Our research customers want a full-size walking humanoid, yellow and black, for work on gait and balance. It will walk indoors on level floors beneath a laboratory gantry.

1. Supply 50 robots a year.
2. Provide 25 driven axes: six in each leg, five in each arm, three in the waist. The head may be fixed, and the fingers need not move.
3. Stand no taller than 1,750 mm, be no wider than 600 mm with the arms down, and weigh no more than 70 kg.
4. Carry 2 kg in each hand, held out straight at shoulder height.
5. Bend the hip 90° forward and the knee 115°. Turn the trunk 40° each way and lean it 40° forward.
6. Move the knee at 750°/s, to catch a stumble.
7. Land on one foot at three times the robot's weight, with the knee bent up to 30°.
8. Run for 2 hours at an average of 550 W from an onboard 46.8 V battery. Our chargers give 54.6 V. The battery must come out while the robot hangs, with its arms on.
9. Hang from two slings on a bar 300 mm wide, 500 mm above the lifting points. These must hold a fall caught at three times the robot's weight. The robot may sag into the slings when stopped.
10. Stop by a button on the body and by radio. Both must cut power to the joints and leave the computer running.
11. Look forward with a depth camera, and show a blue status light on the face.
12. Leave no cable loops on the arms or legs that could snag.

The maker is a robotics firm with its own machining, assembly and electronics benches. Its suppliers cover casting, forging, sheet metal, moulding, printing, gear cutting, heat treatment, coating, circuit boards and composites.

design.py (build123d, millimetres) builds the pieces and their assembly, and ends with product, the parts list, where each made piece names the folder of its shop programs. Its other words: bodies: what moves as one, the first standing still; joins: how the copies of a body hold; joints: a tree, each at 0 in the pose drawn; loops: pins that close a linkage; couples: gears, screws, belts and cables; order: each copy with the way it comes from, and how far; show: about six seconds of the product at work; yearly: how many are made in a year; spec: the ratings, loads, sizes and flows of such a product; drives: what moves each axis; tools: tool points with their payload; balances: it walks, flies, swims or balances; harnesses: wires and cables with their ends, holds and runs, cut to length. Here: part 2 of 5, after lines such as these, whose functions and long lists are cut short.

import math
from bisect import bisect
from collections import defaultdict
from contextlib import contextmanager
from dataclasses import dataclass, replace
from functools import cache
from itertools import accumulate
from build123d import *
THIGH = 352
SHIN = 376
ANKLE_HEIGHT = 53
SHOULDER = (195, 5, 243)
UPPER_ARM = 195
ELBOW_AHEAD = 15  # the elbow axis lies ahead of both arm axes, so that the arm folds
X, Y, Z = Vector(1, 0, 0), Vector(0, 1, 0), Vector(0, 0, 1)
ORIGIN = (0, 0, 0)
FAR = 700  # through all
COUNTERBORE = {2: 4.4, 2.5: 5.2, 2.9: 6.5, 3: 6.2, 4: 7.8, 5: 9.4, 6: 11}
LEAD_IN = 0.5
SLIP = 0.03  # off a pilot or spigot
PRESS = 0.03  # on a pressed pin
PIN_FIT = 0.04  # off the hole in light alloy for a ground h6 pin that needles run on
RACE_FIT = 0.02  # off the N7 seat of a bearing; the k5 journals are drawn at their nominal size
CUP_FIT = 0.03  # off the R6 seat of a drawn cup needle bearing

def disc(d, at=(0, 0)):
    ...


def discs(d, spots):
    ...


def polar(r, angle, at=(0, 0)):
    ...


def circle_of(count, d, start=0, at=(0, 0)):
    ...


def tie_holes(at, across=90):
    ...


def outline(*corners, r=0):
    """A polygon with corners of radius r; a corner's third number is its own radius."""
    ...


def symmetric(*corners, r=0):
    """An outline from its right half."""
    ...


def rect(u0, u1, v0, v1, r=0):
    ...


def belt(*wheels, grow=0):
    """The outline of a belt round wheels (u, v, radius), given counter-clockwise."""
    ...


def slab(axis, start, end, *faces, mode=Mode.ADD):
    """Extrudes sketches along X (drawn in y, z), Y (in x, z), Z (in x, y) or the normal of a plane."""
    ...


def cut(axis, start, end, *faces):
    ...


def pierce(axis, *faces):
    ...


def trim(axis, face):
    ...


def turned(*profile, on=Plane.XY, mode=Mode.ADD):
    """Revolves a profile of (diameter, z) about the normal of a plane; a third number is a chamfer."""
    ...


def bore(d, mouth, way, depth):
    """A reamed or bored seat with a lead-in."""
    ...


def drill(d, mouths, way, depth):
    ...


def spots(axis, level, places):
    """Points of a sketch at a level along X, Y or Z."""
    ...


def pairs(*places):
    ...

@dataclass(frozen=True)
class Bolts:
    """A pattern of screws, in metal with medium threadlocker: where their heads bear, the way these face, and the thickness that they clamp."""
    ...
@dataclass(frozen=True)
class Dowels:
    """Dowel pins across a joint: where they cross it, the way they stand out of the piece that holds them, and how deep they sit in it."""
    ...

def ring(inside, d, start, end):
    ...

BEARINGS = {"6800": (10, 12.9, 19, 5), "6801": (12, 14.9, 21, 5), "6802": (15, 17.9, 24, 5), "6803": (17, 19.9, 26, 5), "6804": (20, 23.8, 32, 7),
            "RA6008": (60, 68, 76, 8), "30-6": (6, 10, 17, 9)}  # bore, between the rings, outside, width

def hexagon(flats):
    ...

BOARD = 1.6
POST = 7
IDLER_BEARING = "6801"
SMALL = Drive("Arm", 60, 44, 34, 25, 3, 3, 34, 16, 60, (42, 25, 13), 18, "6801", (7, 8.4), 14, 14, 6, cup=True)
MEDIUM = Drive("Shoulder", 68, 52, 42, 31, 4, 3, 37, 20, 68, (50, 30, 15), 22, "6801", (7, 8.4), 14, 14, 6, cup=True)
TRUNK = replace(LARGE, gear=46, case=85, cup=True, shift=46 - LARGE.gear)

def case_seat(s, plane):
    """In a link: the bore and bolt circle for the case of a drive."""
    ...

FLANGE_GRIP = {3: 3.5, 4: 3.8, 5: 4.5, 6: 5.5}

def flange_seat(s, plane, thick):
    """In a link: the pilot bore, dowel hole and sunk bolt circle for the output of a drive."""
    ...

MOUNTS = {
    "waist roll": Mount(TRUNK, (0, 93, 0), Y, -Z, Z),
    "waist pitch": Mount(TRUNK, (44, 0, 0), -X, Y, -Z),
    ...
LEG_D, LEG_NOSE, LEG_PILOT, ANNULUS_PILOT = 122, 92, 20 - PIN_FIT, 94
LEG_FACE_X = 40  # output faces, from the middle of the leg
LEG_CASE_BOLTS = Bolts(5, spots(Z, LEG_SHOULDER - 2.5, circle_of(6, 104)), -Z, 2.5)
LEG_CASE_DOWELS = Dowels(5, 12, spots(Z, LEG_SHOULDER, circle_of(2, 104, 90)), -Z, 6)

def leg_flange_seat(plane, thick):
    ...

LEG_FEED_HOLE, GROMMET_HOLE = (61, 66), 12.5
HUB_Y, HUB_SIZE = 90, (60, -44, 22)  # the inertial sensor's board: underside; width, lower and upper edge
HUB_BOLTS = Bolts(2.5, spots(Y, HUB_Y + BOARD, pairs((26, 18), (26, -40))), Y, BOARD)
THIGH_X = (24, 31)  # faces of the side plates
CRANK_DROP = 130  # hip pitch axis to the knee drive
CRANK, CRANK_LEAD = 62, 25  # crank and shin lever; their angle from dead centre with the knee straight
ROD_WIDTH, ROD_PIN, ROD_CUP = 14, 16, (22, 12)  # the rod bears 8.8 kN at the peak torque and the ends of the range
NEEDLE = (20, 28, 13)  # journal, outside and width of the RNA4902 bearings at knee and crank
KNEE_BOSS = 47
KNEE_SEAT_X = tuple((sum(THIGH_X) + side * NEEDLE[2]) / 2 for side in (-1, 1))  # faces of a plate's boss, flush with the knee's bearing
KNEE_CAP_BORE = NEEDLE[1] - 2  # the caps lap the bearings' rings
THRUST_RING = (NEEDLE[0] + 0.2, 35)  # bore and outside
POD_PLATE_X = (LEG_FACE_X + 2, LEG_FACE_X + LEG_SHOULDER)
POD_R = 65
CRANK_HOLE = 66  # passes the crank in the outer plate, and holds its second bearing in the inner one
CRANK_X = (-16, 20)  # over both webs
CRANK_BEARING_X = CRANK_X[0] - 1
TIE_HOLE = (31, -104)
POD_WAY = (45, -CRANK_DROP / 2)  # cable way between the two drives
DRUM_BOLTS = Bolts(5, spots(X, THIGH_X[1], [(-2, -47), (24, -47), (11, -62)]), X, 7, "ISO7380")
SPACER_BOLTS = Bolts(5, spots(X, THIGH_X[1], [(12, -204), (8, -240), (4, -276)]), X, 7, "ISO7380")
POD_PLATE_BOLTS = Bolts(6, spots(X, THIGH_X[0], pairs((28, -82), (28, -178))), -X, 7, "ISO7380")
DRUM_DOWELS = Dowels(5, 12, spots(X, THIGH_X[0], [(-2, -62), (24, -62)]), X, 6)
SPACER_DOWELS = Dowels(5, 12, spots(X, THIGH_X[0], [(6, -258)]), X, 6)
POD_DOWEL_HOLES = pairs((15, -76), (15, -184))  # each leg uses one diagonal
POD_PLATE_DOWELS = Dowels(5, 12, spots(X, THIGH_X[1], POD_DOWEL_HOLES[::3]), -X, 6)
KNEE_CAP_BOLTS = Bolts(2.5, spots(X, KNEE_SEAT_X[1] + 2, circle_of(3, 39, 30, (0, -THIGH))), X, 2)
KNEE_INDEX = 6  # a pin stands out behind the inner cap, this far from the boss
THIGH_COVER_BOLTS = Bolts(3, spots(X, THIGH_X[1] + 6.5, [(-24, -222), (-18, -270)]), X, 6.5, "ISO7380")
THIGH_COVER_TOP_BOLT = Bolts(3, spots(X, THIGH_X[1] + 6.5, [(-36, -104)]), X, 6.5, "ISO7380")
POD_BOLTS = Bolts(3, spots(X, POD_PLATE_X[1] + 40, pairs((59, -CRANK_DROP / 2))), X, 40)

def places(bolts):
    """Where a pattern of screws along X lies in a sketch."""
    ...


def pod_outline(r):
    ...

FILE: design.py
def make_thigh_plate():
    """One plate serves both sides of both thighs. Its boss backs the knee's bearing over the whole width."""
    with BuildPart() as part:
        slab(X, *THIGH_X, outline((-44, -58), (-6, -38), (34, -38), (34, -76), (42, -96, 20), (42, -172, 20), (24, -205, 30), (14, -295, 30), (14, -THIGH, 0),
                                  (-23.5, -THIGH, 0), (-28, -260, 60), (-44, -185, 40), r=8), disc(KNEE_BOSS, (0, -THIGH)))
        fillet(part.edges().filter_by(Axis.X).sort_by_distance((27, 14, 19 - THIGH))[0], 8)
        for face, boss in zip(THIGH_X, KNEE_SEAT_X):
            slab(X, face, boss, disc(KNEE_BOSS, (0, -THIGH)))
        pierce(X, disc(6.6, TIE_HOLE), belt((-8, -200, 9), (-6, -252, 6)), *discs(5.5, [(-18, -317), (-9, -305)]))
        bore(CRANK_HOLE, (THIGH_X[1], 0, -CRANK_DROP), -X, 7)
        for face, way in zip(KNEE_SEAT_X, (X, -X)):
            bore(NEEDLE[1] - RACE_FIT, (face, 0, -THIGH), way, NEEDLE[2])
        for dowels in (DRUM_DOWELS, SPACER_DOWELS, replace(POD_PLATE_DOWELS, feet=spots(X, THIGH_X[1], POD_DOWEL_HOLES))):
            dowels.slip()
        for bolts in (DRUM_BOLTS, SPACER_BOLTS, POD_PLATE_BOLTS):
            bolts.clear()
        for bolts in (THIGH_COVER_BOLTS, THIGH_COVER_TOP_BOLT):
            bolts.tap(7)
        KNEE_CAP_BOLTS.tap(NEEDLE[2])
    return part.part


def make_thigh_spacer():
    (y0, z0), _, (y1, z1) = places(SPACER_BOLTS)
    with BuildPart() as part:
        slab(X, -THIGH_X[0], THIGH_X[0], belt((y0, z0, 6), (y1, z1, 6)))
        SPACER_BOLTS.tap()
        SPACER_BOLTS.mirrored().tap()
        SPACER_DOWELS.press(2 * THIGH_X[0])
    return part.part


def make_pod_plate():
    """Carries the hip pitch and the knee drive outside the hip fork."""
    inside, outside = POD_PLATE_X
    with BuildPart() as part:
        slab(X, inside, outside, pod_outline(POD_R - 1))
        slab(X, THIGH_X[1], inside, *[belt((*bolt, 8), (*pin, 5.5)) for bolt, pin in zip(places(POD_PLATE_BOLTS), POD_DOWEL_HOLES)])
        for z in (0, -CRANK_DROP):
            bore(LEG_NOSE, (outside, 0, z), -X, outside - inside)
            drive = Plane((LEG_FACE_X, 0, z), Z, X).location
            LEG_CASE_BOLTS.moved(drive).clear(sunk=5)
            LEG_CASE_DOWELS.moved(drive).slip()
        pierce(X, *discs(18, pairs(POD_WAY)))
        POD_PLATE_BOLTS.tap()
        POD_PLATE_DOWELS.press()
        POD_BOLTS.tap(7)
    return part.part


def make_knee_crank():
    """Forked: both webs hold the rod's pin and the journal. One bore takes the journal and the drive's pilot, so that they run in line."""
    inner, outer = CRANK_X
    slot, core = ROD_WIDTH / 2 + 0.1, 13
    with BuildPart() as part:
        slab(X, inner, outer, belt((0, 0, 30), (0, CRANK, 14)))
        slab(X, outer, LEG_FACE_X, disc(CRANK_HOLE - 2))
        for side in (1, -1):
            pierce(Y, rect(-slot, slot, side * core, side * 100, 6.5))
            cut(Y, side * core, side * FAR, rect(-slot, slot, -100, 100))
        leg_flange_seat(Plane((LEG_FACE_X, 0, 0), Z, X), LEG_FACE_X - inner)
        bore(LEG_PILOT, (inner, 0, 0), X, LEG_FACE_X - inner)
        bore(ROD_PIN - PIN_FIT, (inner, 0, CRANK), X, outer - inner)
    return part.part


def make_crank_bearing_holder():
    """Pressed into the inner thigh plate; built from the face of its bearing outward."""
    shoulder, end = (x + CRANK_BEARING_X for x in THIGH_X)
    seat, depth, spigot, flange = NEEDLE[1] - RACE_FIT, NEEDLE[2], CRANK_HOLE + 0.08, CRANK_HOLE + 4
    with BuildPart() as part:
        turned((seat, 0, LEAD_IN), (38, 0, 1), (38, shoulder - 2), (flange, shoulder - 2), (flange, shoulder), (spigot, shoulder), (spigot, end, LEAD_IN), (24, end), (24, depth), (seat, depth))
    return part.part


def make_knee_rod():
    length, half = THIGH - CRANK_DROP, ROD_WIDTH / 2
    with BuildPart() as part:
        slab(X, -half, half, rect(-7, 7, -length, 0), *discs(30, [(0, 0), (0, -length)]))
        fillet([e for e in part.edges().filter_by(Axis.X) if abs(abs(e.center().Y) - 7) < 0.01], 15)
        cut(Y, -7, -4, rect(-4, 4, 28 - length, -28, 3.9))
        for z in (0, -length):
            bore(ROD_CUP[0] - CUP_FIT, (half, 0, z), -X, ROD_WIDTH)
    return part.part


def make_knee_pin():
    """The needles run on its ends. It is hollow; the shin's cable leaves it by the window."""
    d, half = NEEDLE[0], KNEE_SEAT_X[1]
    with BuildPart() as part:
        turned((14, -half, 1.5), (d, -half, LEAD_IN), (d, half, LEAD_IN), (14, half, 1.5))
        drill(12, [ORIGIN], X, 12)
    return part.part


def make_knee_thrust_ring():
    """Floats on the knee pin, between the shin and the thigh plate's boss."""
    return ring(*THRUST_RING, SHIN_HEAD + 0.1, KNEE_SEAT_X[0])


def knee_cap_bolts():
    return KNEE_CAP_BOLTS.moved(Plane((KNEE_SEAT_X[1], 0, -THIGH), Z, X).location.inverse())


def make_knee_cable_cap():
    with BuildPart() as part:
        turned((KNEE_CAP_BORE, 0), (46, 0), (46, 12, 2), (0, 12), (0, 10), (KNEE_CAP_BORE, 10))
        cut(Z, 0, 9, rect(10, 30, -3.5, 3.5))
        cut(Z, 11.2, 12, outline(*circle_of(6, 37, 30), r=4))
        knee_cap_bolts().clear(sunk=10)
        for side in (1, -1):
            drill(4 - PRESS, [(0, side * 23, KNEE_INDEX)], Y * -side, 9)
    return part.part


def make_knee_cap():
    with BuildPart() as part:
        turned((KNEE_CAP_BORE, 0), (45, 0), (45, 2), (32, 2), (32, 6, 1), (10, 6, 1), (10, 2.2), (KNEE_CAP_BORE, 2.2))
        knee_cap_bolts().clear()
    return part.part


# ---------------------------------------------------------------- Shin, with two ball screw drives for the ankle
SHIN_WEB, SHIN_NECK, SHIN_HEAD = 6, 13, 19  # half widths
SHIN_FLANGE = (-62, -53.5, -186)  # along the front edge, under the cover: from y, to y, lower end
LEVER = polar(CRANK, 90 + CRANK_LEAD)
ANKLE_FORK = (15, 25)
SCREW_AT = (26, 16)  # x, y of each ball screw
SCREW_LEAD = 5
FRAME_X, FRAME_HALF = (SHIN_WEB, 45), 20
FRAME_Z = (-147, -153, -197, -209, -321, -328)  # motor plate, bearing wall and foot, each from and to
ANKLE_MOTOR = (36, 95)
RAIL_Y, RAIL_Z = -18, (-328, -173)
CARRIAGE = 40  # long
CARRIAGES = (-8, 33)  # from the rod end; as a pair they take the moment between rod and screw
ROD_AT, ANKLE_ROD = (34, -38), 115  # x, y of the rod ends; length between their centres
BALL_WIDTH = 13
ANKLE_BOARD = (10, -28, -134, 44, 76)  # underside x, middle y and z, width, height
ANKLE_MOUTH = (-11, ANKLE_BOARD[4] / 2 - 0.5)
ANKLE_BOARD_HOLES = [(u, v) for u in (-18, 18) for v in (-34, 12)]
ANKLE_BOARD_BOLTS = Bolts(2.5, spots(X, ANKLE_BOARD[0] + BOARD, [(ANKLE_BOARD[1] + u, ANKLE_BOARD[2] + v) for u, v in ANKLE_BOARD_HOLES]), X, BOARD)
FRAME_BOLTS = Bolts(4, spots(X, SHIN_WEB + 3, [(SCREW_AT[1] + u, v) for u, v in pairs((9, -222), (9, -310))]), X, 3, "ISO7380", 1.2)
RAIL_BOLTS = Bolts(3, spots(X, SHIN_WEB + 3, [(RAIL_Y, RAIL_Z[0] + 7.5 + 20 * k) for k in range(8)]), X, 3)
MOTOR_BOLTS = Bolts(3, spots(Z, FRAME_Z[0] + 3, circle_of(4, 43, 45, SCREW_AT)), Z, 3)
RETAINER, SCREW_END = 4, (5, -183.5)  # thickness over the thrust bearing; diameter and start of the screw's plain end
NUT_COLLAR, LOCK_NUT = 7.5, (12, 5)  # the collar lifts the nut over the retainer's screws, where a spanner reaches it; across flats, high
RETAINER_BOLTS = Bolts(3, spots(Z, FRAME_Z[2] + RETAINER, [(13.5, -7), (-13.5, 7)]), Z, RETAINER)
CARRIAGE_BOLTS = Bolts(3, spots(X, 21, pairs((7.5, 8), (7.5, -8))), X, 5, engaged=1)
SLIDER_BOLTS = [CARRIAGE_BOLTS.moved(Pos(0, RAIL_Y, z)) for z in CARRIAGES]
CARRIAGE_HALF, SLIDER_WALL, PUSH_SCREW = 10, 5, 5
PUSH_SCREWS = spots(Y, RAIL_Y - CARRIAGE_HALF, [(13, z + k) for z in CARRIAGES for k in (-7, 7)])  # their tips
NUT_BOLTS = Bolts(3, spots(Z, -13, [(SCREW_AT[0], SCREW_AT[1] + v) for v in (-12.5, 12.5)]), -Z, 4)
ROD_BOLT = Bolts(6, spots(X, ROD_AT[0] + BALL_WIDTH / 2, [(ROD_AT[1], 0)]), X, BALL_WIDTH)
SHIN_COVER_BOLTS = [Bolts(3, spots(X, x + 3, [at]), X, 3, "ISO7380") for x, at in ((SHIN_NECK, (-21, -42)), (SHIN_WEB, (-40, -196)))]
ANKLE_CAP_BOLTS = Bolts(2.5, spots(X, ANKLE_FORK[1] + 4, pairs((10.5, -SHIN))), X, 4)


def make_shin_frame():
    """A blade; its thick neck and its flange bear what pushes the foot sideways."""
    inside, outside = ANKLE_FORK
    slot, (front, edge, end) = ROD_WIDTH / 2 + 0.1, SHIN_FLANGE
    blade = outline((-34, -12, 0), (-34, -17, 0), (-27.5, -17, 6.5), (-27.5, -30, 8), (front, -56), (front, -168, 30), (-30, -250), (-30, -330, 8), (-14, -330, 7), (-14, -338, 0),
                    (14, -338, 0), (14, -330, 7), (32, -330, 8), (32, -205), (17, -160), (17, 0, 0), r=12)
    with BuildPart() as part:
        slab(X, -SHIN_WEB, SHIN_WEB, blade)
        slab(X, -SHIN_HEAD, SHIN_HEAD, belt((0, 0, 17), (*LEVER, 13), (-34, -12, 5)))
        slab(X, -SHIN_NECK, SHIN_NECK, blade & outline((-FAR, 20), (-FAR, -100), (edge, -100), (edge, -80, 8), (-22, -50, 20), (FAR, -50), (FAR, 20)))
        slab(X, -SHIN_HEAD, SHIN_HEAD, blade & rect(-FAR, edge, end, 0))
        slab(X, -outside, outside, belt((0, -SHIN, 14), (14, 47 - SHIN, 0), (-14, 47 - SHIN, 0)))
        slab(X, -ANKLE_BOARD[0], ANKLE_BOARD[0], *discs(POST - 1, places(ANKLE_BOARD_BOLTS)))
        pierce(Y, rect(-inside, inside, -SHIN - 20, 36 - SHIN))
        cut(Z, 14, 80, rect(-slot, slot, -32, 40, slot - 0.1))
        cut(Z, 40, 80, rect(-slot, slot, -60, 0))
        pierce(X, rect(-13, 8, -44, -18, 6.5), rect(-38, -18, -160, -100, 8))
        drill(9, [(0, 0, 14)], -Z, 42)
        bore(NEEDLE[0] - PRESS, (SHIN_HEAD, 0, 0), -X, 2 * SHIN_HEAD)
        bore(ROD_PIN - PIN_FIT, (SHIN_HEAD, *LEVER), -X, 2 * SHIN_HEAD)
        for side in (1, -1):
            bore(14 - CUP_FIT, (side * outside, 0, -SHIN), X * -side, outside)
            drill(3.3, [(side * SHIN_HEAD, -24, 2)], X * -side, 8)
        drill(3.3, spots(Y, -40, [(0, 4), (0, 28)]), Y, 5)
        drill(3.3, spots(Y, -30, pairs((2.6, -316))), Y, 4)
        pierce(X, disc(4.5, (0, 17 - SHIN)))
        for bolts in (FRAME_BOLTS, RAIL_BOLTS, SHIN_COVER_BOLTS[1]):
            bolts.tap(2 * SHIN_WEB)
        for bolts in (ANKLE_BOARD_BOLTS, ANKLE_CAP_BOLTS, SHIN_COVER_BOLTS[0]):
            bolts.tap()
            bolts.mirrored().tap()
    return part.part


def make_screw_frame():
    """Built about its screw's axis; turned round, it serves on the other side of the shin."""
    own = Pos(-SCREW_AT[0], -SCREW_AT[1])
    inside, outside = (x - SCREW_AT[0] for x in FRAME_X)
    top, ceiling, wall, under, floor, bottom = FRAME_Z
    with BuildPart() as part:
        slab(Z, bottom, top, rect(inside, outside, -FRAME_HALF, FRAME_HALF))
        pierce(Y, rect(inside + 3, outside - 4, floor, under, 4.5))
        cut(X, inside + 3, outside, rect(-16, 16, wall, ceiling, 5.5))
        cut(X, outside - 4, outside, rect(-15, 15, -252, under - 5, 4.5), rect(-15, 15, floor + 5, -268, 4.5))
        cut(Z, bottom, floor, rect(-10.5, 10.5, -16.5, 16.5, 4.5))
        bore(22, (0, 0, top), -Z, top - ceiling)
        bore(17 + RACE_FIT, (0, 0, wall), -Z, 9)
        cut(Z, under, wall, disc(13))
        FRAME_BOLTS.moved(own).clear()
        MOTOR_BOLTS.moved(own).tap(12)
        RETAINER_BOLTS.tap(wall - under + 1)
        drill(5.5, RETAINER_BOLTS.heads, Z, top - wall)  # for tap and driver
    return part.part


def make_bearing_retainer():
    """Holds the outer ring of a ball screw's bearing down against the 1.3 kN of a push-off."""
    with BuildPart() as part:
        slab(Z, FRAME_Z[2], FRAME_Z[2] + RETAINER, rect(-16.8, 16.8, -10.3, 10.3, 3) - disc(13.5))
        RETAINER_BOLTS.clear()
    return part.part


def make_ankle_motor():
    d, length = ANKLE_MOTOR
    with BuildPart() as part:
        turned((6.1, -2), (22 - SLIP, -2), (22 - SLIP, 0), (d, 0), (d, 24), (d - 1, 24), (d - 1, 25), (d, 25), (d, length - 12), (d - 3, length - 12), (d - 3, length, 2),
               (0, length), (0, 78), (20.1, 78), (20.1, 8), (6.1, 8))
        slab(Z, 0, 3, rect(-18.5, 18.5, -18.5, 18.5, 3) - disc(22))
        MOTOR_BOLTS.moved(Pos(-SCREW_AT[0], -SCREW_AT[1], -FRAME_Z[0])).clear()
    return part.part


def make_ankle_rotor():
    with BuildPart() as part:
        turned((0, -21), (6, -21, 0.4), (6, 8.1), (20, 8.1), (20, 77.9), (0, 77.9))
        cut(Z, -21, -10, rect(2.5, 4, -4, 4))
    return part.part


def make_coupling():
    with BuildPart() as part:
        turned((0, 0), (19, 0, LEAD_IN), (19, 8), (17, 8), (17, 16), (19, 16), (19, 24, LEAD_IN), (0, 24))
        cut(Z, 0, 12, disc(SCREW_END[0]) - rect(2, 4, -4, 4))
        cut(Z, 12, 24, disc(6) - rect(2.5, 4, -4, 4))
    return part.part


def make_ball_screw():
    """The fine-threaded nut passes over the plain end that the coupling grips."""
    shoulder, (end, start) = FRAME_Z[2] - 9, SCREW_END
    with BuildPart() as part:
        turned((0, -322), (8, -322, LEAD_IN), (8, shoulder - 3), (9.5, shoulder - 3), (9.5, shoulder), (6, shoulder), (6, start, 0.3), (end, start), (end, -170, 0.4), (0, -170))
        cut(Z, -181, -170, rect(2, 4, -4, 4))
    return part.part


def make_nut_collar():
    return ring(6.1, 9.5, 0, NUT_COLLAR)


def make_ball_nut():
    with BuildPart() as part:
        slab(Z, -9, 11, disc(18 - SLIP))
        slab(Z, -13, -9, rect(-9.5, 9.5, -16, 16, 6))
        pierce(Z, disc(8.1))
        NUT_BOLTS.moved(Pos(-SCREW_AT[0], -SCREW_AT[1])).clear()
    return part.part


def make_guide_rail():
    """MGN9 section."""
    with BuildPart() as part:
        slab(Z, *RAIL_Z, rect(SHIN_WEB, SHIN_WEB + 6.5, -4.5, 4.5))
        pierce(Z, *[rect(SHIN_WEB + 3.5, SHIN_WEB + 5, side * 3.8, side * 5) for side in (1, -1)])
        RAIL_BOLTS.moved(Pos(0, -RAIL_Y)).clear(sunk=4)
    return part.part


def make_guide_carriage():
    """MGN9H."""
    with BuildPart() as part:
        slab(Z, -CARRIAGE / 2, CARRIAGE / 2, rect(SHIN_WEB + 2, SHIN_WEB + 10, -CARRIAGE_HALF, CARRIAGE_HALF))
        pierce(Z, rect(0, SHIN_WEB + 6.55, -4.55, 4.55))
        slab(Z, -CARRIAGE / 2, CARRIAGE / 2, *[rect(SHIN_WEB + 3.55, SHIN_WEB + 4.95, side * 3.85, side * 5) for side in (1, -1)])
        CARRIAGE_BOLTS.tap(4)
    return part.part


def make_left_slider():
    """It holds the ball nut behind and the rod end in front.

    Both carriages lie in its channel, where set screws push them against a shoulder: the 1.8 kN that a push-off puts on each sideways needs no friction."""
    x, y = SCREW_AT
    boss, nose, shoulder = ROD_AT[0] - BALL_WIDTH / 2, ROD_AT[1] - 7, RAIL_Y + CARRIAGE_HALF
    front, back, low, high = RAIL_Y - CARRIAGE_HALF - SLIDER_WALL, shoulder + 3, CARRIAGES[0] - 13, CARRIAGES[1] + 13
    with BuildPart() as part:
        slab(X, 10, 25, outline((nose, -7), (front, low), (back, low, 1), (back, -9), (y, -9, 0), (y, 9, 0), (back, 9), (back, high, 1), (front, high), (front, 21), (nose, 7), r=4.5))
        pierce(Z, rect(0, 16, -FAR, front), rect(0, 16, front + SLIDER_WALL - 0.2, shoulder), rect(0, 13, shoulder, back), rect(0, x - 12, back, FAR))
        slab(X, x - 12, x + 12, rect(y - 17, y + 17, -9, 9))
        slab(X, 25, boss, disc(9.5, (ROD_AT[1], 0)))
        bore(18, (x, y, -9), Z, 18)
        for bolts in SLIDER_BOLTS:
            bolts.clear(sunk=6)
        drill(3, PUSH_SCREWS, -Y, SLIDER_WALL)
        NUT_BOLTS.tap()
        ROD_BOLT.tap(boss - 16)
    return part.part


def make_rod_end():
    """Its shank points to -z."""
    with BuildPart() as part:
        slab(X, -3.5, 3.5, disc(22))
        slab(Z, -34, -9, disc(6))
        Sphere(8.05, rotation=(0, 90, 0), mode=Mode.SUBTRACT)
    return part.part


def make_rod_end_ball():
    with BuildPart() as part:
        Sphere(8)
        slab(Z, -BALL_WIDTH / 2, BALL_WIDTH / 2, disc(20) - disc(6.05), mode=Mode.INTERSECT)
    return part.part


ROD_NECK = 23  # centre of a rod end to the end of the rod


def make_ankle_rod():
    with BuildPart() as part:
        turned((0, ROD_NECK - ANKLE_ROD), (9, ROD_NECK - ANKLE_ROD, 0.3), (9, -ROD_NECK, 0.3), (0, -ROD_NECK))
        drill(6, [(0, 0, -ROD_NECK)], -Z, 16)
        drill(6, [(0, 0, ROD_NECK - ANKLE_ROD)], Z, 16)
    return part.part


# ---------------------------------------------------------------- Ankle and foot
FOOT = (55, -148, 62)  # half width, toe, heel
FOOT_Z = (-38, -44, -50)  # top of the plate, top and underside of the sole
FOOT_SHAFT = 12
FOOT_BOLTS = Bolts(5, spots(Z, FOOT_Z[1], pairs((18, -36), (18, 16))), -Z, 6, "ISO7380")
FOOT_COVER_BOLTS = Bolts(2.9, spots(Z, FOOT_Z[1], pairs((28, -84), (38, 32))), -Z, 6, "TAPPING")
HEEL_BOLTS = Bolts(3, spots(Z, FOOT_Z[0] + 7, pairs((25, 53))), Z, 7, "ISO7380")


def make_ankle_cross():
    arm = ANKLE_FORK[0] - 0.1
    with BuildPart() as part:
        slab(Z, -9, 9, symmetric((8, -arm), (arm, -8), (arm, 8), (8, arm)))
        for way in (X, Y):
            bore(10 - PRESS, way * arm, -way, 2 * arm)
    return part.part


def make_ankle_cap():
    with BuildPart() as part:
        turned((14.5, 0), (32, 0), (32, 8, 1), (0, 8), (0, 3), (14.5, 3))
        ANKLE_CAP_BOLTS.moved(Plane((ANKLE_FORK[1], 0, -SHIN), Z, X).location.inverse()).clear(sunk=4)
    return part.part


def make_foot_bracket():
    gap, end = ANKLE_FORK
    floor, nose = FOOT_Z[0] + 9, ROD_AT[1] - 10
    with BuildPart() as part:
        slab(Y, nose, end, symmetric((23, FOOT_Z[0]), (23, floor), (8, floor, 6.5), (8, -15, 7), (12, -7, 7), (12, 12, 11)))
        pierce(X, rect(-gap, gap, floor + 7, 30, 6.5))
        bore(14 - CUP_FIT, (0, nose, 0), Y, -nose - gap)
        bore(14 - CUP_FIT, (0, end, 0), -Y, end - gap)
        pierce(X, disc(FOOT_SHAFT - PRESS, (ROD_AT[1], 0)))
        FOOT_BOLTS.tap(12)
    return part.part


def make_foot_shaft():
    half = ROD_AT[0] - BALL_WIDTH / 2
    end = [(FOOT_SHAFT, 18), (9.5, half - 2), (9.5, half), (0, half)]  # tapered, for the rod end to swing
    with BuildPart() as part:
        turned(*[(d, -z) for d, z in reversed(end)], *end)
        for side in (1, -1):
            drill(6, [(0, 0, side * half)], Z * -side, 13)
    return part.part


def foot_outline(inset=0):
    half, toe, heel = FOOT
    return rect(inset - half, half - inset, toe + inset, heel - inset, 8 - min(inset, 4))


def make_foot_plate():
    with BuildPart() as part:
        slab(Z, FOOT_Z[1], FOOT_Z[0], foot_outline())
        cut(Z, FOOT_Z[0] - 3, FOOT_Z[0], *[rect(side * 5, side * 46, -136, -96, 8) for side in (1, -1)])
        FOOT_BOLTS.clear()
        FOOT_COVER_BOLTS.clear()
        HEEL_BOLTS.tap(FOOT_Z[0] - FOOT_Z[1])
    return part.part


TREADS, TREAD_PITCH = 7, 28


def make_sole():
    with BuildPart() as part:
        slab(Z, FOOT_Z[2], FOOT_Z[1], foot_outline())
        for k in range(TREADS):
            y = FOOT[1] + 20 + k * TREAD_PITCH
            slab(Z, -ANKLE_HEIGHT, FOOT_Z[2], *[rect(x - 8, x + 8, y - 9, y + 9, 5) for x in (-39, -13, 13, 39)])
        drill(12, FOOT_BOLTS.heads + FOOT_COVER_BOLTS.heads, -Z, 3)
    return part.part


# ---------------------------------------------------------------- Waist
WAIST_TIE, SPINE_TIE = -31, 29


def make_waist_yoke():
    """On the roll drive's output; it carries the case of the pitch drive. Its back is low, so that the spine can lean over it."""
    roll, pitch = MOUNTS["waist roll"], MOUNTS["waist pitch"]
    back, tip, edge, (outside, inside) = roll.face[1], WAIST_TIE - 5, pitch.face[0] + 4, [pitch.face[0] - z for z in TRUNK.plate]
    with BuildPart() as part:
        slab(X, tip, edge, belt((0, 0, 43), (back, -28, 0)))
        slab(X, tip, edge, outline((0, 0), (back, -28), (back, 28), (37.5, 28, 12), polar(43, 60)))
        trim(Z, outline((tip, back), (tip, back - 10), (inside, back - 10), (inside, -50), (outside, -50), (outside, 50), (edge, 50), (edge, back)))
        case_seat(TRUNK, pitch.case)
        flange_seat(TRUNK, roll.output, 10)
        cut(Y, back - 10, back, *tie_holes((WAIST_TIE, 0)))
        drill(COUNTERBORE[6], TRUNK.flange_bolts(FLANGE_GRIP[5]).moved(roll.output.location).heads, -Y, 6)
    return part.part


def spine_blank():
    pitch, yaw = MOUNTS["waist pitch"], MOUNTS["waist yaw"]
    face, top = pitch.face[0], yaw.face[2]
    with BuildPart() as part:
        slab(X, face, face + 12, belt((0, 0, 29), (29, top, 0), (-29, top, 0)))
        slab(Z, top - 10, top, belt((0, 0, 29), (face, -29, 0), (face, 29, 0)))
        flange_seat(TRUNK, pitch.output, 12)
        flange_seat(TRUNK, yaw.output, 10)
        cut(X, face, face + 12, *tie_holes((0, SPINE_TIE), 0))
    return part.part


def make_spine_yoke():
    """Joins the outputs of the pitch and the yaw drive. Their cable runs in a drilled groove under its top."""
    side, top = MOUNTS["waist pitch"].face[0] + 12, MOUNTS["waist yaw"].face[2]
    with BuildPart() as part:
        add(spine_blank())
        drill(8, [(side, 0, top - 7)], -X, side)
    return part.part


# ---------------------------------------------------------------- Torso cage and what it holds
CAGE_Y, CAGE_PLATE = (-56, 58), 4
CAGE_FACE = (CAGE_Y[0] - CAGE_PLATE, CAGE_Y[1] + CAGE_PLATE)
CAGE_BASE, CAGE_TRAY, CAGE_TOP = (67, 74), (147, 155), (289, 299)
BATTERY_HALF, BATTERY_Y, BATTERY_TOP = 80, (CAGE_Y[0], 92.3), 280
BATTERY_STEP = (63.5, 205)  # between the shoulder drives it is narrower: half width, from this height
BATTERY_SOCKET, SOCKET_SIZE = (-BATTERY_HALF - 8, 44, 180), (16, 36)  # middle of its mouth; width, height
BATTERY_BAY = (46, 178, 256, 99)  # half width, lower and upper edge, back face
BATTERY_PEGS, BATTERY_BUTTON, CHARGE_SOCKET = pairs((40, 166)), (20, 217), (-20, 217)
PILLAR, PILLARS = (12, 40), pairs((72, 141), (72, 270))  # diameter and length; they carry the battery's guard
GUARD_Y = (CAGE_FACE[1] + PILLAR[1], CAGE_FACE[1] + PILLAR[1] + CAGE_PLATE)
BUFFER, BUFFERS = (10, 100), pairs((53, 217))  # side and length; between guard and battery
SHOULDER_PLATE, SHOULDER_EAR = 12, 26  # thickness and half height of its ends
SHOULDER_EAR_X = SHOULDER[0] + MOUNTS["shoulder pitch"].face[0] - MEDIUM.plate[0] - SHOULDER_PLATE / 2
UNIT_X, UNIT_Y, UNIT_TOP = (47, 90), (-50, 50), 136  # computer on the left, control unit on the right
POWER_SPACER = 13
POWER_BOARD = (CAGE_FACE[0] - POWER_SPACER, 212, 140, 124)  # underside y, middle z, width, height
POWER_MOUTH = [size / 2 - 0.5 for size in POWER_BOARD[2:]]  # sockets at its sides and edges
POWER_HOLES = pairs((65, 57), (65, 3), (65, -57))
LOWER_SOCKETS = {"control unit": -20, "waist": 2, "brake": 24, "computer": 48}  # along the board's lower edge
PACK_STUDS, STUD_HEIGHT = {"PACK": ("J1", (-35, -51)), "GND": ("J11", (-53, -51))}, 6.5  # screw terminals for the battery's lead
THERMAL_SOCKET = (58, -38)
SIDE_SOCKETS = {"leg": -18, "arm": 24}
RESISTOR_Z = 101
FANS = pairs((22, 100))
STOP_AT, STOP_HOLE = (-100, 249), (-90, 217)
LEG_FEED_EAR = (99, 0)
LEG_FEED_TIE, HEAD_LEAD_TIES = (88, 146), ((84, 170), (0, 280.5))
NECK_TOP = 384
NECK_POSTS = pairs((16, -38))
COLUMN_HOLES = pairs((7, 15))


def cage_bolts(y, way, places_xz, size=4):
    return Bolts(size, spots(Y, y + way * CAGE_PLATE, places_xz), Y * way, CAGE_PLATE, "ISO7380")


def on_ears(off):
    return pairs(*[(SHOULDER_EAR_X, SHOULDER[2] + z) for z in (-off, off)])


BASE_BOLTS, TRAY_BOLTS, TOP_BOLTS, SIDE_BOLTS = (
    [cage_bolts(y, way, pattern, size) for y, way in zip(CAGE_Y, (-1, 1))]
    for pattern, size in ((pairs((45, 70.5), (84, 70.5)), 4), (pairs((52, 150)), 3), (pairs((20, 294), (68, 294)), 4), (on_ears(8), 5)))
# Dowels bear the arms' moments: 810 N each at the peak of shoulder roll
SIDE_DOWELS = [Dowels(5, 12, spots(Y, y, on_ears(20)[::2]), Y * way, 12 - CAGE_PLATE) for y, way in zip(CAGE_Y, (-1, 1))]
UNIT_BOLTS = Bolts(4, spots(Z, CAGE_BASE[0], [(68, -34), (68, 34)]), -Z, 7)
PILLAR_BOLTS, GUARD_BOLTS = cage_bolts(CAGE_FACE[1], -1, PILLARS, 5), cage_bolts(GUARD_Y[0], 1, PILLARS, 5)
POWER_BOLTS = Bolts(3, spots(Y, POWER_BOARD[0] - BOARD, [(x, POWER_BOARD[1] + z) for x, z in POWER_HOLES]), -Y, BOARD + POWER_SPACER, engaged=1.1)
RESISTOR_BOLTS = Bolts(3, spots(Y, CAGE_FACE[0] - 3, pairs((34, RESISTOR_Z))), -Y, 3)
FAN_BOLTS = Bolts(3, spots(Y, CAGE_FACE[1] + 10, [(x + k, z + k) for x, z in FANS for k in (-16, 16)]), Y, 10, engaged=1.3)
STOP_BOLTS = Bolts(3, spots(Y, CAGE_FACE[1] + 4, [(STOP_AT[0], STOP_AT[1] + k) for k in (-19, 19)]), Y, 4, engaged=1.3)
CHEST_BOLTS = Bolts(2.9, spots(Y, CAGE_Y[0], pairs((76, 57), (106, 202), (88, 281))), Y, CAGE_PLATE, "TAPPING", 2.5)
BACK_BOLTS = Bolts(3, spots(Y, CAGE_FACE[1] + 4, pairs((93, 146), (114, 215))), Y, 4, engaged=1.3)
# The eyes stand upright behind the neck. Their slings pass the head to a spreader bar, and each ring swivels into the plane of its sling
EYES, EYE_TURN = pairs((50, 44)), 15  # x, y; degrees from across the robot, as the rings stand when it hangs
EYE_THREAD, EYE_PITCH, EYE_SHANK, EYE_BOSS = 8, 1.25, 16, 24
EYE_COLLAR, EYE_RING = 25, (25, 45)  # the ring's inside and outside
NECK_FOOT_BOLTS = Bolts(4, spots(Z, CAGE_TOP[0] + 4.5, NECK_POSTS + COLUMN_HOLES), -Z, 5.5)
NECK_HEAD_BOLTS = Bolts(4, spots(Z, NECK_TOP + 3, NECK_POSTS + COLUMN_HOLES), Z, 3)


def make_cage_base():
    """The yaw drive stands in its well."""
    (front, back), ear, yaw = CAGE_Y, LEG_FEED_EAR[0] + 9, MOUNTS["waist yaw"]
    bottom, floor = (yaw.face[2] + z for z in TRUNK.plate)
    with BuildPart() as part:
        slab(Z, *CAGE_BASE, symmetric((92, front), (92, -13, 6), (ear, -8, 6), (ear, 8, 6), (92, 13, 6), (92, back)))
        slab(Z, bottom, CAGE_BASE[0], disc(TRUNK.case + 15))
        cut(Z, floor, CAGE_BASE[1], disc(TRUNK.case + 1))
        case_seat(TRUNK, yaw.case)
        pierce(Z, rect(54, 82, -24, 24, 8), rect(-82, -54, -24, 24, 8), *discs(GROMMET_HOLE, pairs(LEG_FEED_EAR)))
        UNIT_BOLTS.clear()
        UNIT_BOLTS.mirrored().clear()
        for bolts in BASE_BOLTS:
            bolts.tap()
    return part.part


def make_battery_tray():
    """It lies round the cap of the yaw drive, and is open in front of its plug."""
    half = TRUNK.d / 2 + 1
    with BuildPart() as part:
        slab(Z, *CAGE_TRAY, rect(-BATTERY_HALF, BATTERY_HALF, *CAGE_Y))
        pierce(Z, rect(-half, half, -2 * half - 20, half, half - 1), rect(52, 72, -42, 44, 8), rect(-72, -52, -42, 44, 8))
        for bolts in TRAY_BOLTS:
            bolts.tap()
    return part.part


def make_cage_top():
    """Bosses under its rear rail take the whole thread of the lifting eyes."""
    with BuildPart() as part:
        slab(Z, *CAGE_TOP, rect(-76, 76, *CAGE_Y))
        slab(Z, CAGE_TOP[1] - EYE_SHANK, CAGE_TOP[0], *discs(EYE_BOSS, EYES))
        pierce(Z, rect(28, 66, -40, 30, 8), rect(-66, -28, -40, 30, 8))
        NECK_FOOT_BOLTS.clear(sunk=5)
        drill(EYE_THREAD, spots(Z, CAGE_TOP[1], EYES), -Z, EYE_SHANK)
        for bolts in TOP_BOLTS:
            bolts.tap()
    return part.part


def cage_wall(y, dowels, *foot):
    edge, (low, high) = SHOULDER_EAR_X + 8, (SHOULDER[2] + side * (SHOULDER_EAR + 2) for side in (-1, 1))
    slab(Y, y, y + CAGE_PLATE, symmetric(*foot, (edge, low), (edge, high), (96, CAGE_TOP[1] + 1), r=4))
    dowels.slip()
    dowels.mirrored().slip()

def battery_outline(grow=0):
    (narrow, step), bottom = BATTERY_STEP, CAGE_TRAY[1]
    return symmetric((BATTERY_HALF + grow, bottom - grow), (BATTERY_HALF + grow, step + grow), (narrow + grow, step + grow), (narrow + grow, BATTERY_TOP + grow), r=5)


def socket_outline(grow=0):
    (x, _, z), (wide, high) = BATTERY_SOCKET, SOCKET_SIZE
    return rect(x - wide / 2 - grow, x + wide, z - high / 2 - grow, z + high / 2 + grow, 2)


def make_cage_front():
    edge = CAGE_BASE[0] - 2
    with BuildPart() as part:
        cage_wall(CAGE_FACE[0], SIDE_DOWELS[0], (62, edge), (70, 51), (92, 51), (96, 170))
        pierce(Y, rect(-30, 30, 128, 154, 8))
        for side in (1, -1):
            pierce(Y, rect(side * 46, side * 86, 82, 134, 6), rect(side * 6, side * 58, 178, 278, 8), outline((side * 76, 218), (side * 112, 224), (side * 112, 258), (side * 76, 276), r=6))
        pierce(Y, *discs(8.3, BATTERY_PEGS), *discs(4.5, pairs(LEG_FEED_TIE) + [(x + k, z) for x, z in HEAD_LEAD_TIES for k in (-5, 5)]))
        for bolts in (BASE_BOLTS[0], TRAY_BOLTS[0], TOP_BOLTS[0], SIDE_BOLTS[0], CHEST_BOLTS):
            bolts.clear()
        for bolts in (POWER_BOLTS, RESISTOR_BOLTS):
            bolts.tap(CAGE_PLATE)
    return part.part


def make_cage_back():
    """The battery slides out through its window."""
    with BuildPart() as part:
        cage_wall(CAGE_Y[1], SIDE_DOWELS[1], (92, CAGE_BASE[0] - 2), (94, 124), (113, 152), (113, 188))
        pierce(Y, *discs(37, FANS), battery_outline(0.5), socket_outline(1), disc(10, STOP_HOLE))
        drill(7, CHEST_BOLTS.heads, Y, FAR)  # for the driver that reaches the chest cover's screws
        for side in (1, -1):
            pierce(Y, rect(side * 50, side * 84, 84, 126, 6))
        for bolts in (BASE_BOLTS[1], TRAY_BOLTS[1], TOP_BOLTS[1], SIDE_BOLTS[1], PILLAR_BOLTS):
            bolts.clear()
        for bolts in (FAN_BOLTS, STOP_BOLTS, BACK_BOLTS):
            bolts.tap(CAGE_PLATE)
    return part.part


def make_shoulder_plate():
    """Built about the shoulder's centre; upside down, it serves on the other side."""
    own = Pos(SHOULDER).inverse()
    mount = MOUNTS["shoulder pitch"]
    outside, inside = (mount.face[0] - z for z in MEDIUM.plate)
    front, back = (y - SHOULDER[1] for y in CAGE_Y)
    with BuildPart() as part:
        slab(X, outside - SHOULDER_PLATE, outside, outline((front, -SHOULDER_EAR), (-20, -40, 15), (20, -40, 15), (back, -SHOULDER_EAR),
                                                           (back, SHOULDER_EAR), (20, 40, 15), (-20, 40, 15), (front, SHOULDER_EAR)))
        cut(X, outside - SHOULDER_PLATE, inside, rect(-40, 40, -50, 50))
        case_seat(MEDIUM, mount.case)
        for bolts, dowels in zip(SIDE_BOLTS, SIDE_DOWELS):
            bolts.moved(own).tap()
            dowels.moved(own).press()
    return part.part


def make_battery():
    """65 cells of size 21700 lie fore and aft, in two holders of 7 + 6 + 4 x 5 places at 22.2 mm pitch. The raised bay holds BMS, fuse, button and XT30 charge socket.

    Two pegs and the cage's window hold it sideways, and the guard presses it against the cage front. With back cover and guard off it slides out, while the robot hangs on its eyes."""
    (front, back), (half, low, high, face) = BATTERY_Y, BATTERY_BAY
    with BuildPart() as part:
        slab(Y, front, back, battery_outline())
        fillet(part.faces().sort_by(Axis.Y)[-1].edges(), 3)
        slab(Y, back, face, rect(-half, half, low, high, 6))
        slab(Y, BATTERY_SOCKET[1], back - 4, socket_outline())
        for x, z in BATTERY_PEGS:
            turned((0, 0), (8, 0), (8, 6, 1), (0, 6), on=Plane((x, front, z), z_dir=-Y))
        cut(Y, face - 1, face, disc(20, BATTERY_BUTTON) - disc(16, BATTERY_BUTTON))
        cut(Y, face - 6, face, Pos(CHARGE_SOCKET) * rect(-5.2, 5.2, -2.7, 2.7, 1))
    return part.part


def guard_outline(grow=0):
    (x, low), (_, high), edge = PILLARS[0], PILLARS[-1], 8 + grow
    return rect(-x - edge, x + edge, low - edge, high + edge, edge)


def make_battery_guard():
    """Keeps the battery in, and takes a fall on the back past it into the cage."""
    with BuildPart() as part:
        slab(Y, *GUARD_Y, guard_outline())
        pierce(Y, *discs(22, (BATTERY_BUTTON, CHARGE_SOCKET)))
        GUARD_BOLTS.clear()
    return part.part


def tapped_post(length, size, *profile):
    with BuildPart() as part:
        turned((0, 0), *profile, (0, length))
        drill(size, [ORIGIN], Z, 2.5 * size)
        drill(size, [(0, 0, length)], -Z, 2.5 * size)
    return part.part


def make_guard_pillar():
    d, length = PILLAR
    return tapped_post(length, GUARD_BOLTS.size, (d, 0, LEAD_IN), (d, length, LEAD_IN))


def make_battery_buffer():
    side, length = BUFFER
    with BuildPart() as part:
        slab(Y, GUARD_Y[0] - side, GUARD_Y[0], rect(-side / 2, side / 2, -length / 2, length / 2))
    return part.part


def make_braking_resistor():
    with BuildPart() as part:
        slab(Y, CAGE_FACE[0] - 3, CAGE_FACE[0], rect(-39, 39, RESISTOR_Z - 15, RESISTOR_Z + 15, 2))
        slab(Y, CAGE_FACE[0] - 16, CAGE_FACE[0], rect(-29, 29, RESISTOR_Z - 15, RESISTOR_Z + 15))
        RESISTOR_BOLTS.clear()
    return part.part


def electronics_unit():
    """A finned box, built about the middle of its foot."""
    half, high = (UNIT_X[1] - UNIT_X[0]) / 2, UNIT_TOP - CAGE_BASE[1]
    with BuildPart() as part:
        slab(Y, *UNIT_Y, rect(-half, half, 0, high, 2))
        pierce(Y, *[rect(x - 1.5, x + 1.5, high - 8, high) for x in range(-15, 16, 6)])
        drill(4, [(0, head.Y, 0) for head in UNIT_BOLTS.heads], Z, 9)
    return part.part


def make_power_board():
    _, _, width, height = POWER_BOARD
    with BuildPart() as part:
        slab(Z, 0, BOARD, rect(-width / 2, width / 2, -height / 2, height / 2, 3))
        pierce(Z, *discs(3.2, POWER_HOLES))
    return part.part


def make_pelvis_board():
    width, low, high = HUB_SIZE
    with BuildPart() as part:
        slab(Z, 0, BOARD, rect(-width / 2, width / 2, low, high, 3))
        pierce(Z, *discs(2.7, [(p.X, p.Z) for p in HUB_BOLTS.heads]))
    return part.part


def make_ankle_driver():
    width, height = ANKLE_BOARD[3:]
    with BuildPart() as part:
        slab(Z, 0, BOARD, rect(-width / 2, width / 2, -height / 2, height / 2, 3))
        pierce(Z, *discs(2.7, ANKLE_BOARD_HOLES))
    return part.part


def make_fan():
    with BuildPart() as part:
        slab(Z, 0, 10, rect(-20, 20, -20, 20, 3))
        pierce(Z, disc(38), *discs(3.4, pairs((16, 16), (16, -16))))
        slab(Z, 1, 9, disc(18), *[outline(polar(8, a), polar(19.5, a + 20), polar(19.5, a + 40), polar(8, a + 30)) for a in range(0, 360, 72)])
    return part.part


def make_stop_button():
    with BuildPart() as part:
        slab(Z, 0, 4, rect(-13, 13, -23, 23, 4))
        slab(Z, 4, 20, rect(-13, 13, -14, 14, 4))
        turned((0, 20), (18, 20), (18, 42), (28, 42), (28, 52, 3), (0, 52))
        pierce(Z, *discs(3.4, [(0, 19), (0, -19)]))
    return part.part


def make_lifting_eye():
    """Its ring turns on the screw; both are drawn as one."""
    inside, outside = EYE_RING
    with BuildPart() as part:
        turned((0, -EYE_SHANK), (EYE_THREAD, -EYE_SHANK, LEAD_IN), (EYE_THREAD, 0), (EYE_COLLAR, 0), (EYE_COLLAR, 8, 1), (13, 8), (13, 13, 1), (0, 13))
        with Locations((0, 0, outside / 2)):
            Torus((outside + inside) / 4, (outside - inside) / 4, rotation=(90, 0, 0))
        cut(Z, 9, 13, hexagon(6))
    return part.part


# ---------------------------------------------------------------- Neck and what the head holds
CARRIER_Y, CARRIER_SHEET, CARRIER_BEND, CARRIER_TOP, CARRIER_END = -76, 3, 4, 524, 26
LIGHT_Z, LENS_Y, CAMERA_Z = 448, -113.5, 509
LIGHT_BOLTS = Bolts(3, spots(Y, CARRIER_Y - 30 - BOARD, pairs((17, LIGHT_Z))), -Y, 30 + BOARD, engaged=1)
CAMERA_BOLTS = Bolts(3, spots(Y, CARRIER_Y + CARRIER_SHEET, pairs((22.5, CAMERA_Z))), Y, CARRIER_SHEET)
VISOR_BOLTS = Bolts(2.9, spots(Y, CARRIER_Y + CARRIER_SHEET, pairs((26, 410), (34, 482))), Y, CARRIER_SHEET, "TAPPING")
SKULL_BOLTS = Bolts(3, spots(Y, CARRIER_Y + CARRIER_SHEET + 4, pairs((34, 436), (34, 464))), Y, 4, engaged=1)


def make_neck_post():
    length, d, foot, high = NECK_TOP - CAGE_TOP[1], 9, 15, 10
    return tapped_post(length, NECK_FOOT_BOLTS.size, (foot, 0, LEAD_IN), (foot, high, 1.5), (d, high), (d, length, LEAD_IN))


def make_neck_column():
    with BuildPart() as part:
        slab(X, -12, 12, outline((5, CAGE_TOP[1]), (25, CAGE_TOP[1]), (25, NECK_TOP - 14, 3.5), (36, NECK_TOP - 14), (36, NECK_TOP), (5, NECK_TOP)))
        pierce(X, disc(11, (15, 338)))
        NECK_FOOT_BOLTS.tap()
        NECK_HEAD_BOLTS.tap()
    return part.part


def make_head_carrier():
    t, r = CARRIER_SHEET, CARRIER_BEND
    with BuildPart() as part:
        slab(X, -41, 41, outline((CARRIER_Y, NECK_TOP, r + t), (CARRIER_END, NECK_TOP), (CARRIER_END, NECK_TOP + t), (CARRIER_Y + t, NECK_TOP + t, r),
                                 (CARRIER_Y + t, CARRIER_TOP), (CARRIER_Y, CARRIER_TOP)))
        trim(Z, symmetric((41, -90), (41, -45), (16, CARRIER_END)))
        trim(Y, symmetric((32, NECK_TOP), (32, 408), (41, 424), (41, CARRIER_TOP)))
        pierce(Y, disc(20, (0, 412)))
        for bolts in (NECK_HEAD_BOLTS, CAMERA_BOLTS, VISOR_BOLTS):
            bolts.clear()
        LIGHT_BOLTS.tap(t)
        SKULL_BOLTS.tap(t)
    return part.part


def make_light_board():
    with BuildPart() as part:
        slab(Z, 0, BOARD, rect(-22, 22, -18, 15, 5))
        pierce(Z, *discs(3.2, pairs((17, 0))))
    return part.part


def make_depth_camera():
    with BuildPart() as part:
        slab(Y, CARRIER_Y - 25, CARRIER_Y, rect(-42, 42, CAMERA_Z - 12.5, CAMERA_Z + 12.5, 12))
        cut(Y, CARRIER_Y - 25, CARRIER_Y - 24, *discs(10, [(x, CAMERA_Z) for x in (-25, 0, 25)]))
        CAMERA_BOLTS.tap(6)
    return part.part


# ---------------------------------------------------------------- Arm
YOKE_BASE, YOKE_HALF, CHEEK = 8, 36, 7
YOKE_FRONT = MOUNTS["shoulder roll"].face[1] - MEDIUM.length - 1
ELBOW_OUTSIDE = MOUNTS["elbow"].face[0] + SMALL.length + 1
ELBOW_TOP = UPPER_ARM + MOUNTS["arm yaw"].face[2]  # the elbow fork is built about the elbow axis
ARM_HALF = 34.5
ARM_FLOOR = MOUNTS["arm yaw"].face[2] + sum(SMALL.plate) / 2
YOKE_TIE, LUG_TIE, ELBOW_TIE = 30, -25, (-26, 9)
SHOULDER_CHEEK_BOLTS = Bolts(4, spots(Y, YOKE_FRONT - CHEEK - 1, [(-46, z) for z in range(-28, 29, 14)]), -Y, CHEEK + 1, "ISO7380")
ELBOW_CHEEK_BOLTS = Bolts(3, spots(X, ELBOW_OUTSIDE + 3.5, [(ELBOW_AHEAD + y, ELBOW_TOP - 4) for y in (-19, 0, 19)]), X, 3.5)
ARM_PLATE_BOLTS = Bolts(3, spots(X, ARM_HALF + 3, [(34, -40), (34, -100), *pairs((20, ARM_FLOOR))]), X, 3, "ISO7380")
ARM_CUFF_BOLTS = Bolts(3, spots(Y, 40, [(0, -48), (0, -104)]), Y, 3, "ISO7380")
FRONT_CUFF_BOLTS = Bolts(3, spots(X, ARM_HALF + 6, [(-21, -56), (-21, -96)]), X, 3, "ISO7380", 1)
FOREARM_CUFF_BOLTS = Bolts(3, spots(X, -40, [(ELBOW_AHEAD + y, -86) for y in (-14, 14)]), -X, 3, "ISO7380")
WRIST_Z = -139
HAND_BOLTS = Bolts(3, spots(X, -10, pairs((24, WRIST_Z - 7), (24, WRIST_Z - 16))), -X, 5)


def idler_seat(mouth, way):
    """A blind bearing seat, with a circle of small holes round it."""
    _, _, outside, width = BEARINGS[IDLER_BEARING]
    plane = Plane(mouth, z_dir=way)
    bore(outside - RACE_FIT, mouth, way, width)
    cut(plane, width, width + 0.5, disc(outside - 5))
    cut(plane, 0, CHEEK, disc(7.5), *discs(2.6, circle_of(6, 28)))


def make_shoulder_yoke():
    """Base and rear lug."""
    pitch, roll = MOUNTS["shoulder pitch"], MOUNTS["shoulder roll"]
    face, lug = pitch.face[0], roll.face[1]
    with BuildPart() as part:
        slab(X, face, face + YOKE_BASE, outline((YOKE_FRONT, -YOKE_HALF), (10, -YOKE_HALF, 20), (lug, -26), (lug, 26), (10, YOKE_HALF, 20), (YOKE_FRONT, YOKE_HALF)))
        slab(Y, lug, lug + YOKE_BASE, belt((0, 0, 22), (face, 26, 0), (face, -26, 0)))
        flange_seat(MEDIUM, pitch.output, YOKE_BASE)
        flange_seat(MEDIUM, roll.output, YOKE_BASE)
        cut(Y, lug, lug + YOKE_BASE, disc(11, (-36, 0)), *tie_holes((LUG_TIE, 0)))
        cut(X, face, face + YOKE_BASE, *tie_holes((YOKE_TIE, 0)))
        SHOULDER_CHEEK_BOLTS.tap()
    return part.part


def make_shoulder_cheek():
    face = MOUNTS["shoulder pitch"].face[0]
    with BuildPart() as part:
        slab(Y, YOKE_FRONT - CHEEK, YOKE_FRONT, belt((0, 0, 19), (face + 5, 26, 0), (face + 5, -26, 0)))
        slab(Y, YOKE_FRONT - CHEEK - 1, YOKE_FRONT, rect(face - 0.5, face + 9.5, -YOKE_HALF - 2, YOKE_HALF + 2, 4))
        idler_seat((0, YOKE_FRONT, 0), -Y)
        SHOULDER_CHEEK_BOLTS.clear()
    return part.part


def make_upper_arm():
    """An angle that carries the cases of the shoulder roll and the arm yaw drive."""
    roll, yaw = MOUNTS["shoulder roll"], MOUNTS["arm yaw"]
    back, front = (roll.face[1] - z for z in MEDIUM.plate)
    bottom, floor = (yaw.face[2] + z for z in SMALL.plate)
    with BuildPart() as part:
        slab(Y, front, back, belt((0, 0, ARM_HALF), (-ARM_HALF, bottom, 0), (ARM_HALF, bottom, 0)))
        slab(Z, bottom, floor, symmetric((ARM_HALF, -31, 6), (ARM_HALF, front)))
        case_seat(MEDIUM, roll.case)
        case_seat(SMALL, yaw.case)
        ARM_CUFF_BOLTS.tap(back - front)
        ARM_PLATE_BOLTS.tap()
        ARM_PLATE_BOLTS.mirrored().tap()
    return part.part


def make_upper_arm_plate():
    with BuildPart() as part:
        slab(X, ARM_HALF, ARM_HALF + 3, outline((-26, -137.5), (38, -137.5), (38, -8), (26, -2), (22, 14), (-26, 14), r=3))
        pierce(X, disc(6.5, (-14, 2)), rect(-16, 24, -122, -50, 8))
        ARM_PLATE_BOLTS.clear()
        FRONT_CUFF_BOLTS.tap(3)
    return part.part


def elbow_cheek_outline():
    return belt((0, 0, 20), (ELBOW_AHEAD + 14, 26, 14), (ELBOW_AHEAD + 25, ELBOW_TOP, 0), (ELBOW_AHEAD - 25, ELBOW_TOP, 0))


def elbow_windows():
    return [belt((30, 24, 6), (27, 37, 5), (21, 30, 5)), belt((-2, 28, 5.5), (6, 38, 5.5), (-1, 38, 5.5))]


def make_left_elbow_fork():
    """Top plate and inner cheek."""
    face = MOUNTS["elbow"].face[0]
    with BuildPart() as part:
        slab(X, face - CHEEK, face, elbow_cheek_outline())
        slab(Z, ELBOW_TOP - 8, ELBOW_TOP, rect(face, ELBOW_OUTSIDE, ELBOW_AHEAD - 24, ELBOW_AHEAD + 24))
        pierce(X, *elbow_windows())
        cut(Z, ELBOW_TOP - 8, ELBOW_TOP, *tie_holes(ELBOW_TIE))
        flange_seat(SMALL, Plane((0, ELBOW_AHEAD, ELBOW_TOP), X, Z), 8)
        flange_seat(SMALL, MOUNTS["elbow"].output, CHEEK)
        ELBOW_CHEEK_BOLTS.tap()
    return part.part


def make_left_elbow_cheek():
    with BuildPart() as part:
        slab(X, ELBOW_OUTSIDE, ELBOW_OUTSIDE + CHEEK, elbow_cheek_outline())
        pierce(X, *elbow_windows())
        idler_seat((ELBOW_OUTSIDE, 0, 0), X)
        ELBOW_CHEEK_BOLTS.clear(sunk=4)
    return part.part


def make_left_forearm():
    """An angle that carries the cases of the elbow and the twist drive."""
    elbow, twist = MOUNTS["elbow"], MOUNTS["forearm twist"]
    outside, inside = (elbow.face[0] + z for z in SMALL.plate)
    bottom, floor = (twist.face[2] + z for z in SMALL.plate)
    front, back = ELBOW_AHEAD - 22.5, ELBOW_AHEAD + 22.5
    with BuildPart() as part:
        slab(X, outside, inside, outline((-30.5, 30.5, 30), (-30.5, -12.5, 30), (front, -36, 12), (front, bottom), (back, bottom), (back, -45, 30), (30.5, -20, 30), (30.5, 30.5, 30)))
        slab(Z, bottom, floor, belt((0, ELBOW_AHEAD, 31), (inside, back, 0), (inside, front, 0)))
        case_seat(SMALL, elbow.case)
        case_seat(SMALL, Plane(Pos(0, ELBOW_AHEAD) * twist.case.location))
        FOREARM_CUFF_BOLTS.tap(inside - outside)
    return part.part


def make_wrist():
    """A stirrup on the twist drive's output, with two tongues for the hand."""
    mount = MOUNTS["forearm twist"]
    top = mount.face[2]
    with BuildPart() as part:
        slab(Z, WRIST_Z, top, rect(-20, 20, -36, 36, 12))
        pierce(X, rect(-27, 27, WRIST_Z + 6, top - 7, 5.5))
        slab(Z, WRIST_Z - 21, WRIST_Z, rect(-5, 5, 19, 29), rect(-5, 5, -29, -19))
        cut(Z, WRIST_Z, WRIST_Z + 6, disc(33))
        flange_seat(SMALL, mount.output, 7)
        HAND_BOLTS.tap(10)
    return part.part


# ---------------------------------------------------------------- Covers. Rows: z, half width, front, back, fullness
WALL = 2.5
CHEST_WALL = 3
PANEL = (-0.3, 1)  # faces of a panel that is bonded into a recess, measured into the shell
BOND, SEAM = 0.1, 0.3  # under such a panel, and round it
GAP = 0.6  # between covers that come off

HEAD = ((346, 14, -96, -72, 2.2), (350, 38, -112, -52, 2.5), (364, 56, -121, -14, 2.9), (395, 68, -126, 34, 3.1), (440, 77, -130, 68, 3.2), (490, 80, -128, 80, 3.1),
        (525, 77, -118, 76, 2.8), (553, 63, -96, 57, 2.3), (571, 41, -66, 30, 2.1), (579, 10, -29, -5, 2))
HEAD_SPLIT = -8
HEAD_PANEL = ((-62, 385, 25), (-22, 441, 66), (2, 482, 47), (-44, 478, 53), (-56, 425, 43))  # belt round the side panel
RIM = 3.5
CHEST = ((-128, 86, -125, 50, 3.4), (-60, 104, -118, 72, 3.4), (10, 110, -115, 86, 3.4), (90, 121, -117, 98, 3.4), (170, 139, -124, 106, 3.4), (230, 148, -122, 106, 3.4),
         (270, 147, -110, 101, 3.3), (300, 141, -84, 85, 3.2), (320, 131, -50, 60, 3), (330, 112, -14, 26, 3))
CHEST_SPLIT = 18
ARMHOLE = ((18, 200, 44), (38, 256, 44), (18, 278, 44), (-26, 262, 46), (-22, 226, 50))
ARMHOLE_TRIM = 6
CHEST_HEM = ((-140, -123), (-112, -123, 4), (-107, -78, 20), (-74, -42, 25), (-10, -22, 20), (5, 10, 30), (37, 44, 30), (62, 80, 20), (140, 80), (140, 360), (-140, 360))
NECK_OPENING = ((62, -110, 35), (76, -40, 40), (76, 60, 25), (58, 110, 15))
BREAST_EDGE = ((50, -130), (50, 160), (58, 194), (69, 228), (132, 305), (150, 312), (150, 340))  # x, z of the seams, seen from the front
NESTING = 25  # the breast panels lie aslant in the printer
YOKE_SEAM, YOKE_LAP, LAP_DEPTH = 230, 8, 2.3  # the chest cover is longer than the printer; its seam lies under the panels
COLLAR_LOWER = ((60, 224), (120, 305), (120, 340))
COLLAR_UPPER = ((48, 247), (89, 296), (89, 340))
THIGH_COVER = ((-312, 42, -62, 19, 4.5), (-260, 44, -68, 27, 4.5), (-215, 46, -72, 38, 4.5), (-170, 48, -74, 56, 4.5), (-100, 50, -70, 60, 4.5), (-10, 50, -57, 58, 4.5))
THIGH_SEAM = ((-46, -330), (-54, -190), (-40, 0))  # y, z
SHIN_COVER = ((-290, 33, -64, -24, 3), (-200, 41, -67, 0, 3), (-140, 48, -70, 14, 3), (-55, 53, -74, 20, 3), (-8, 50, -68, 20, 3))
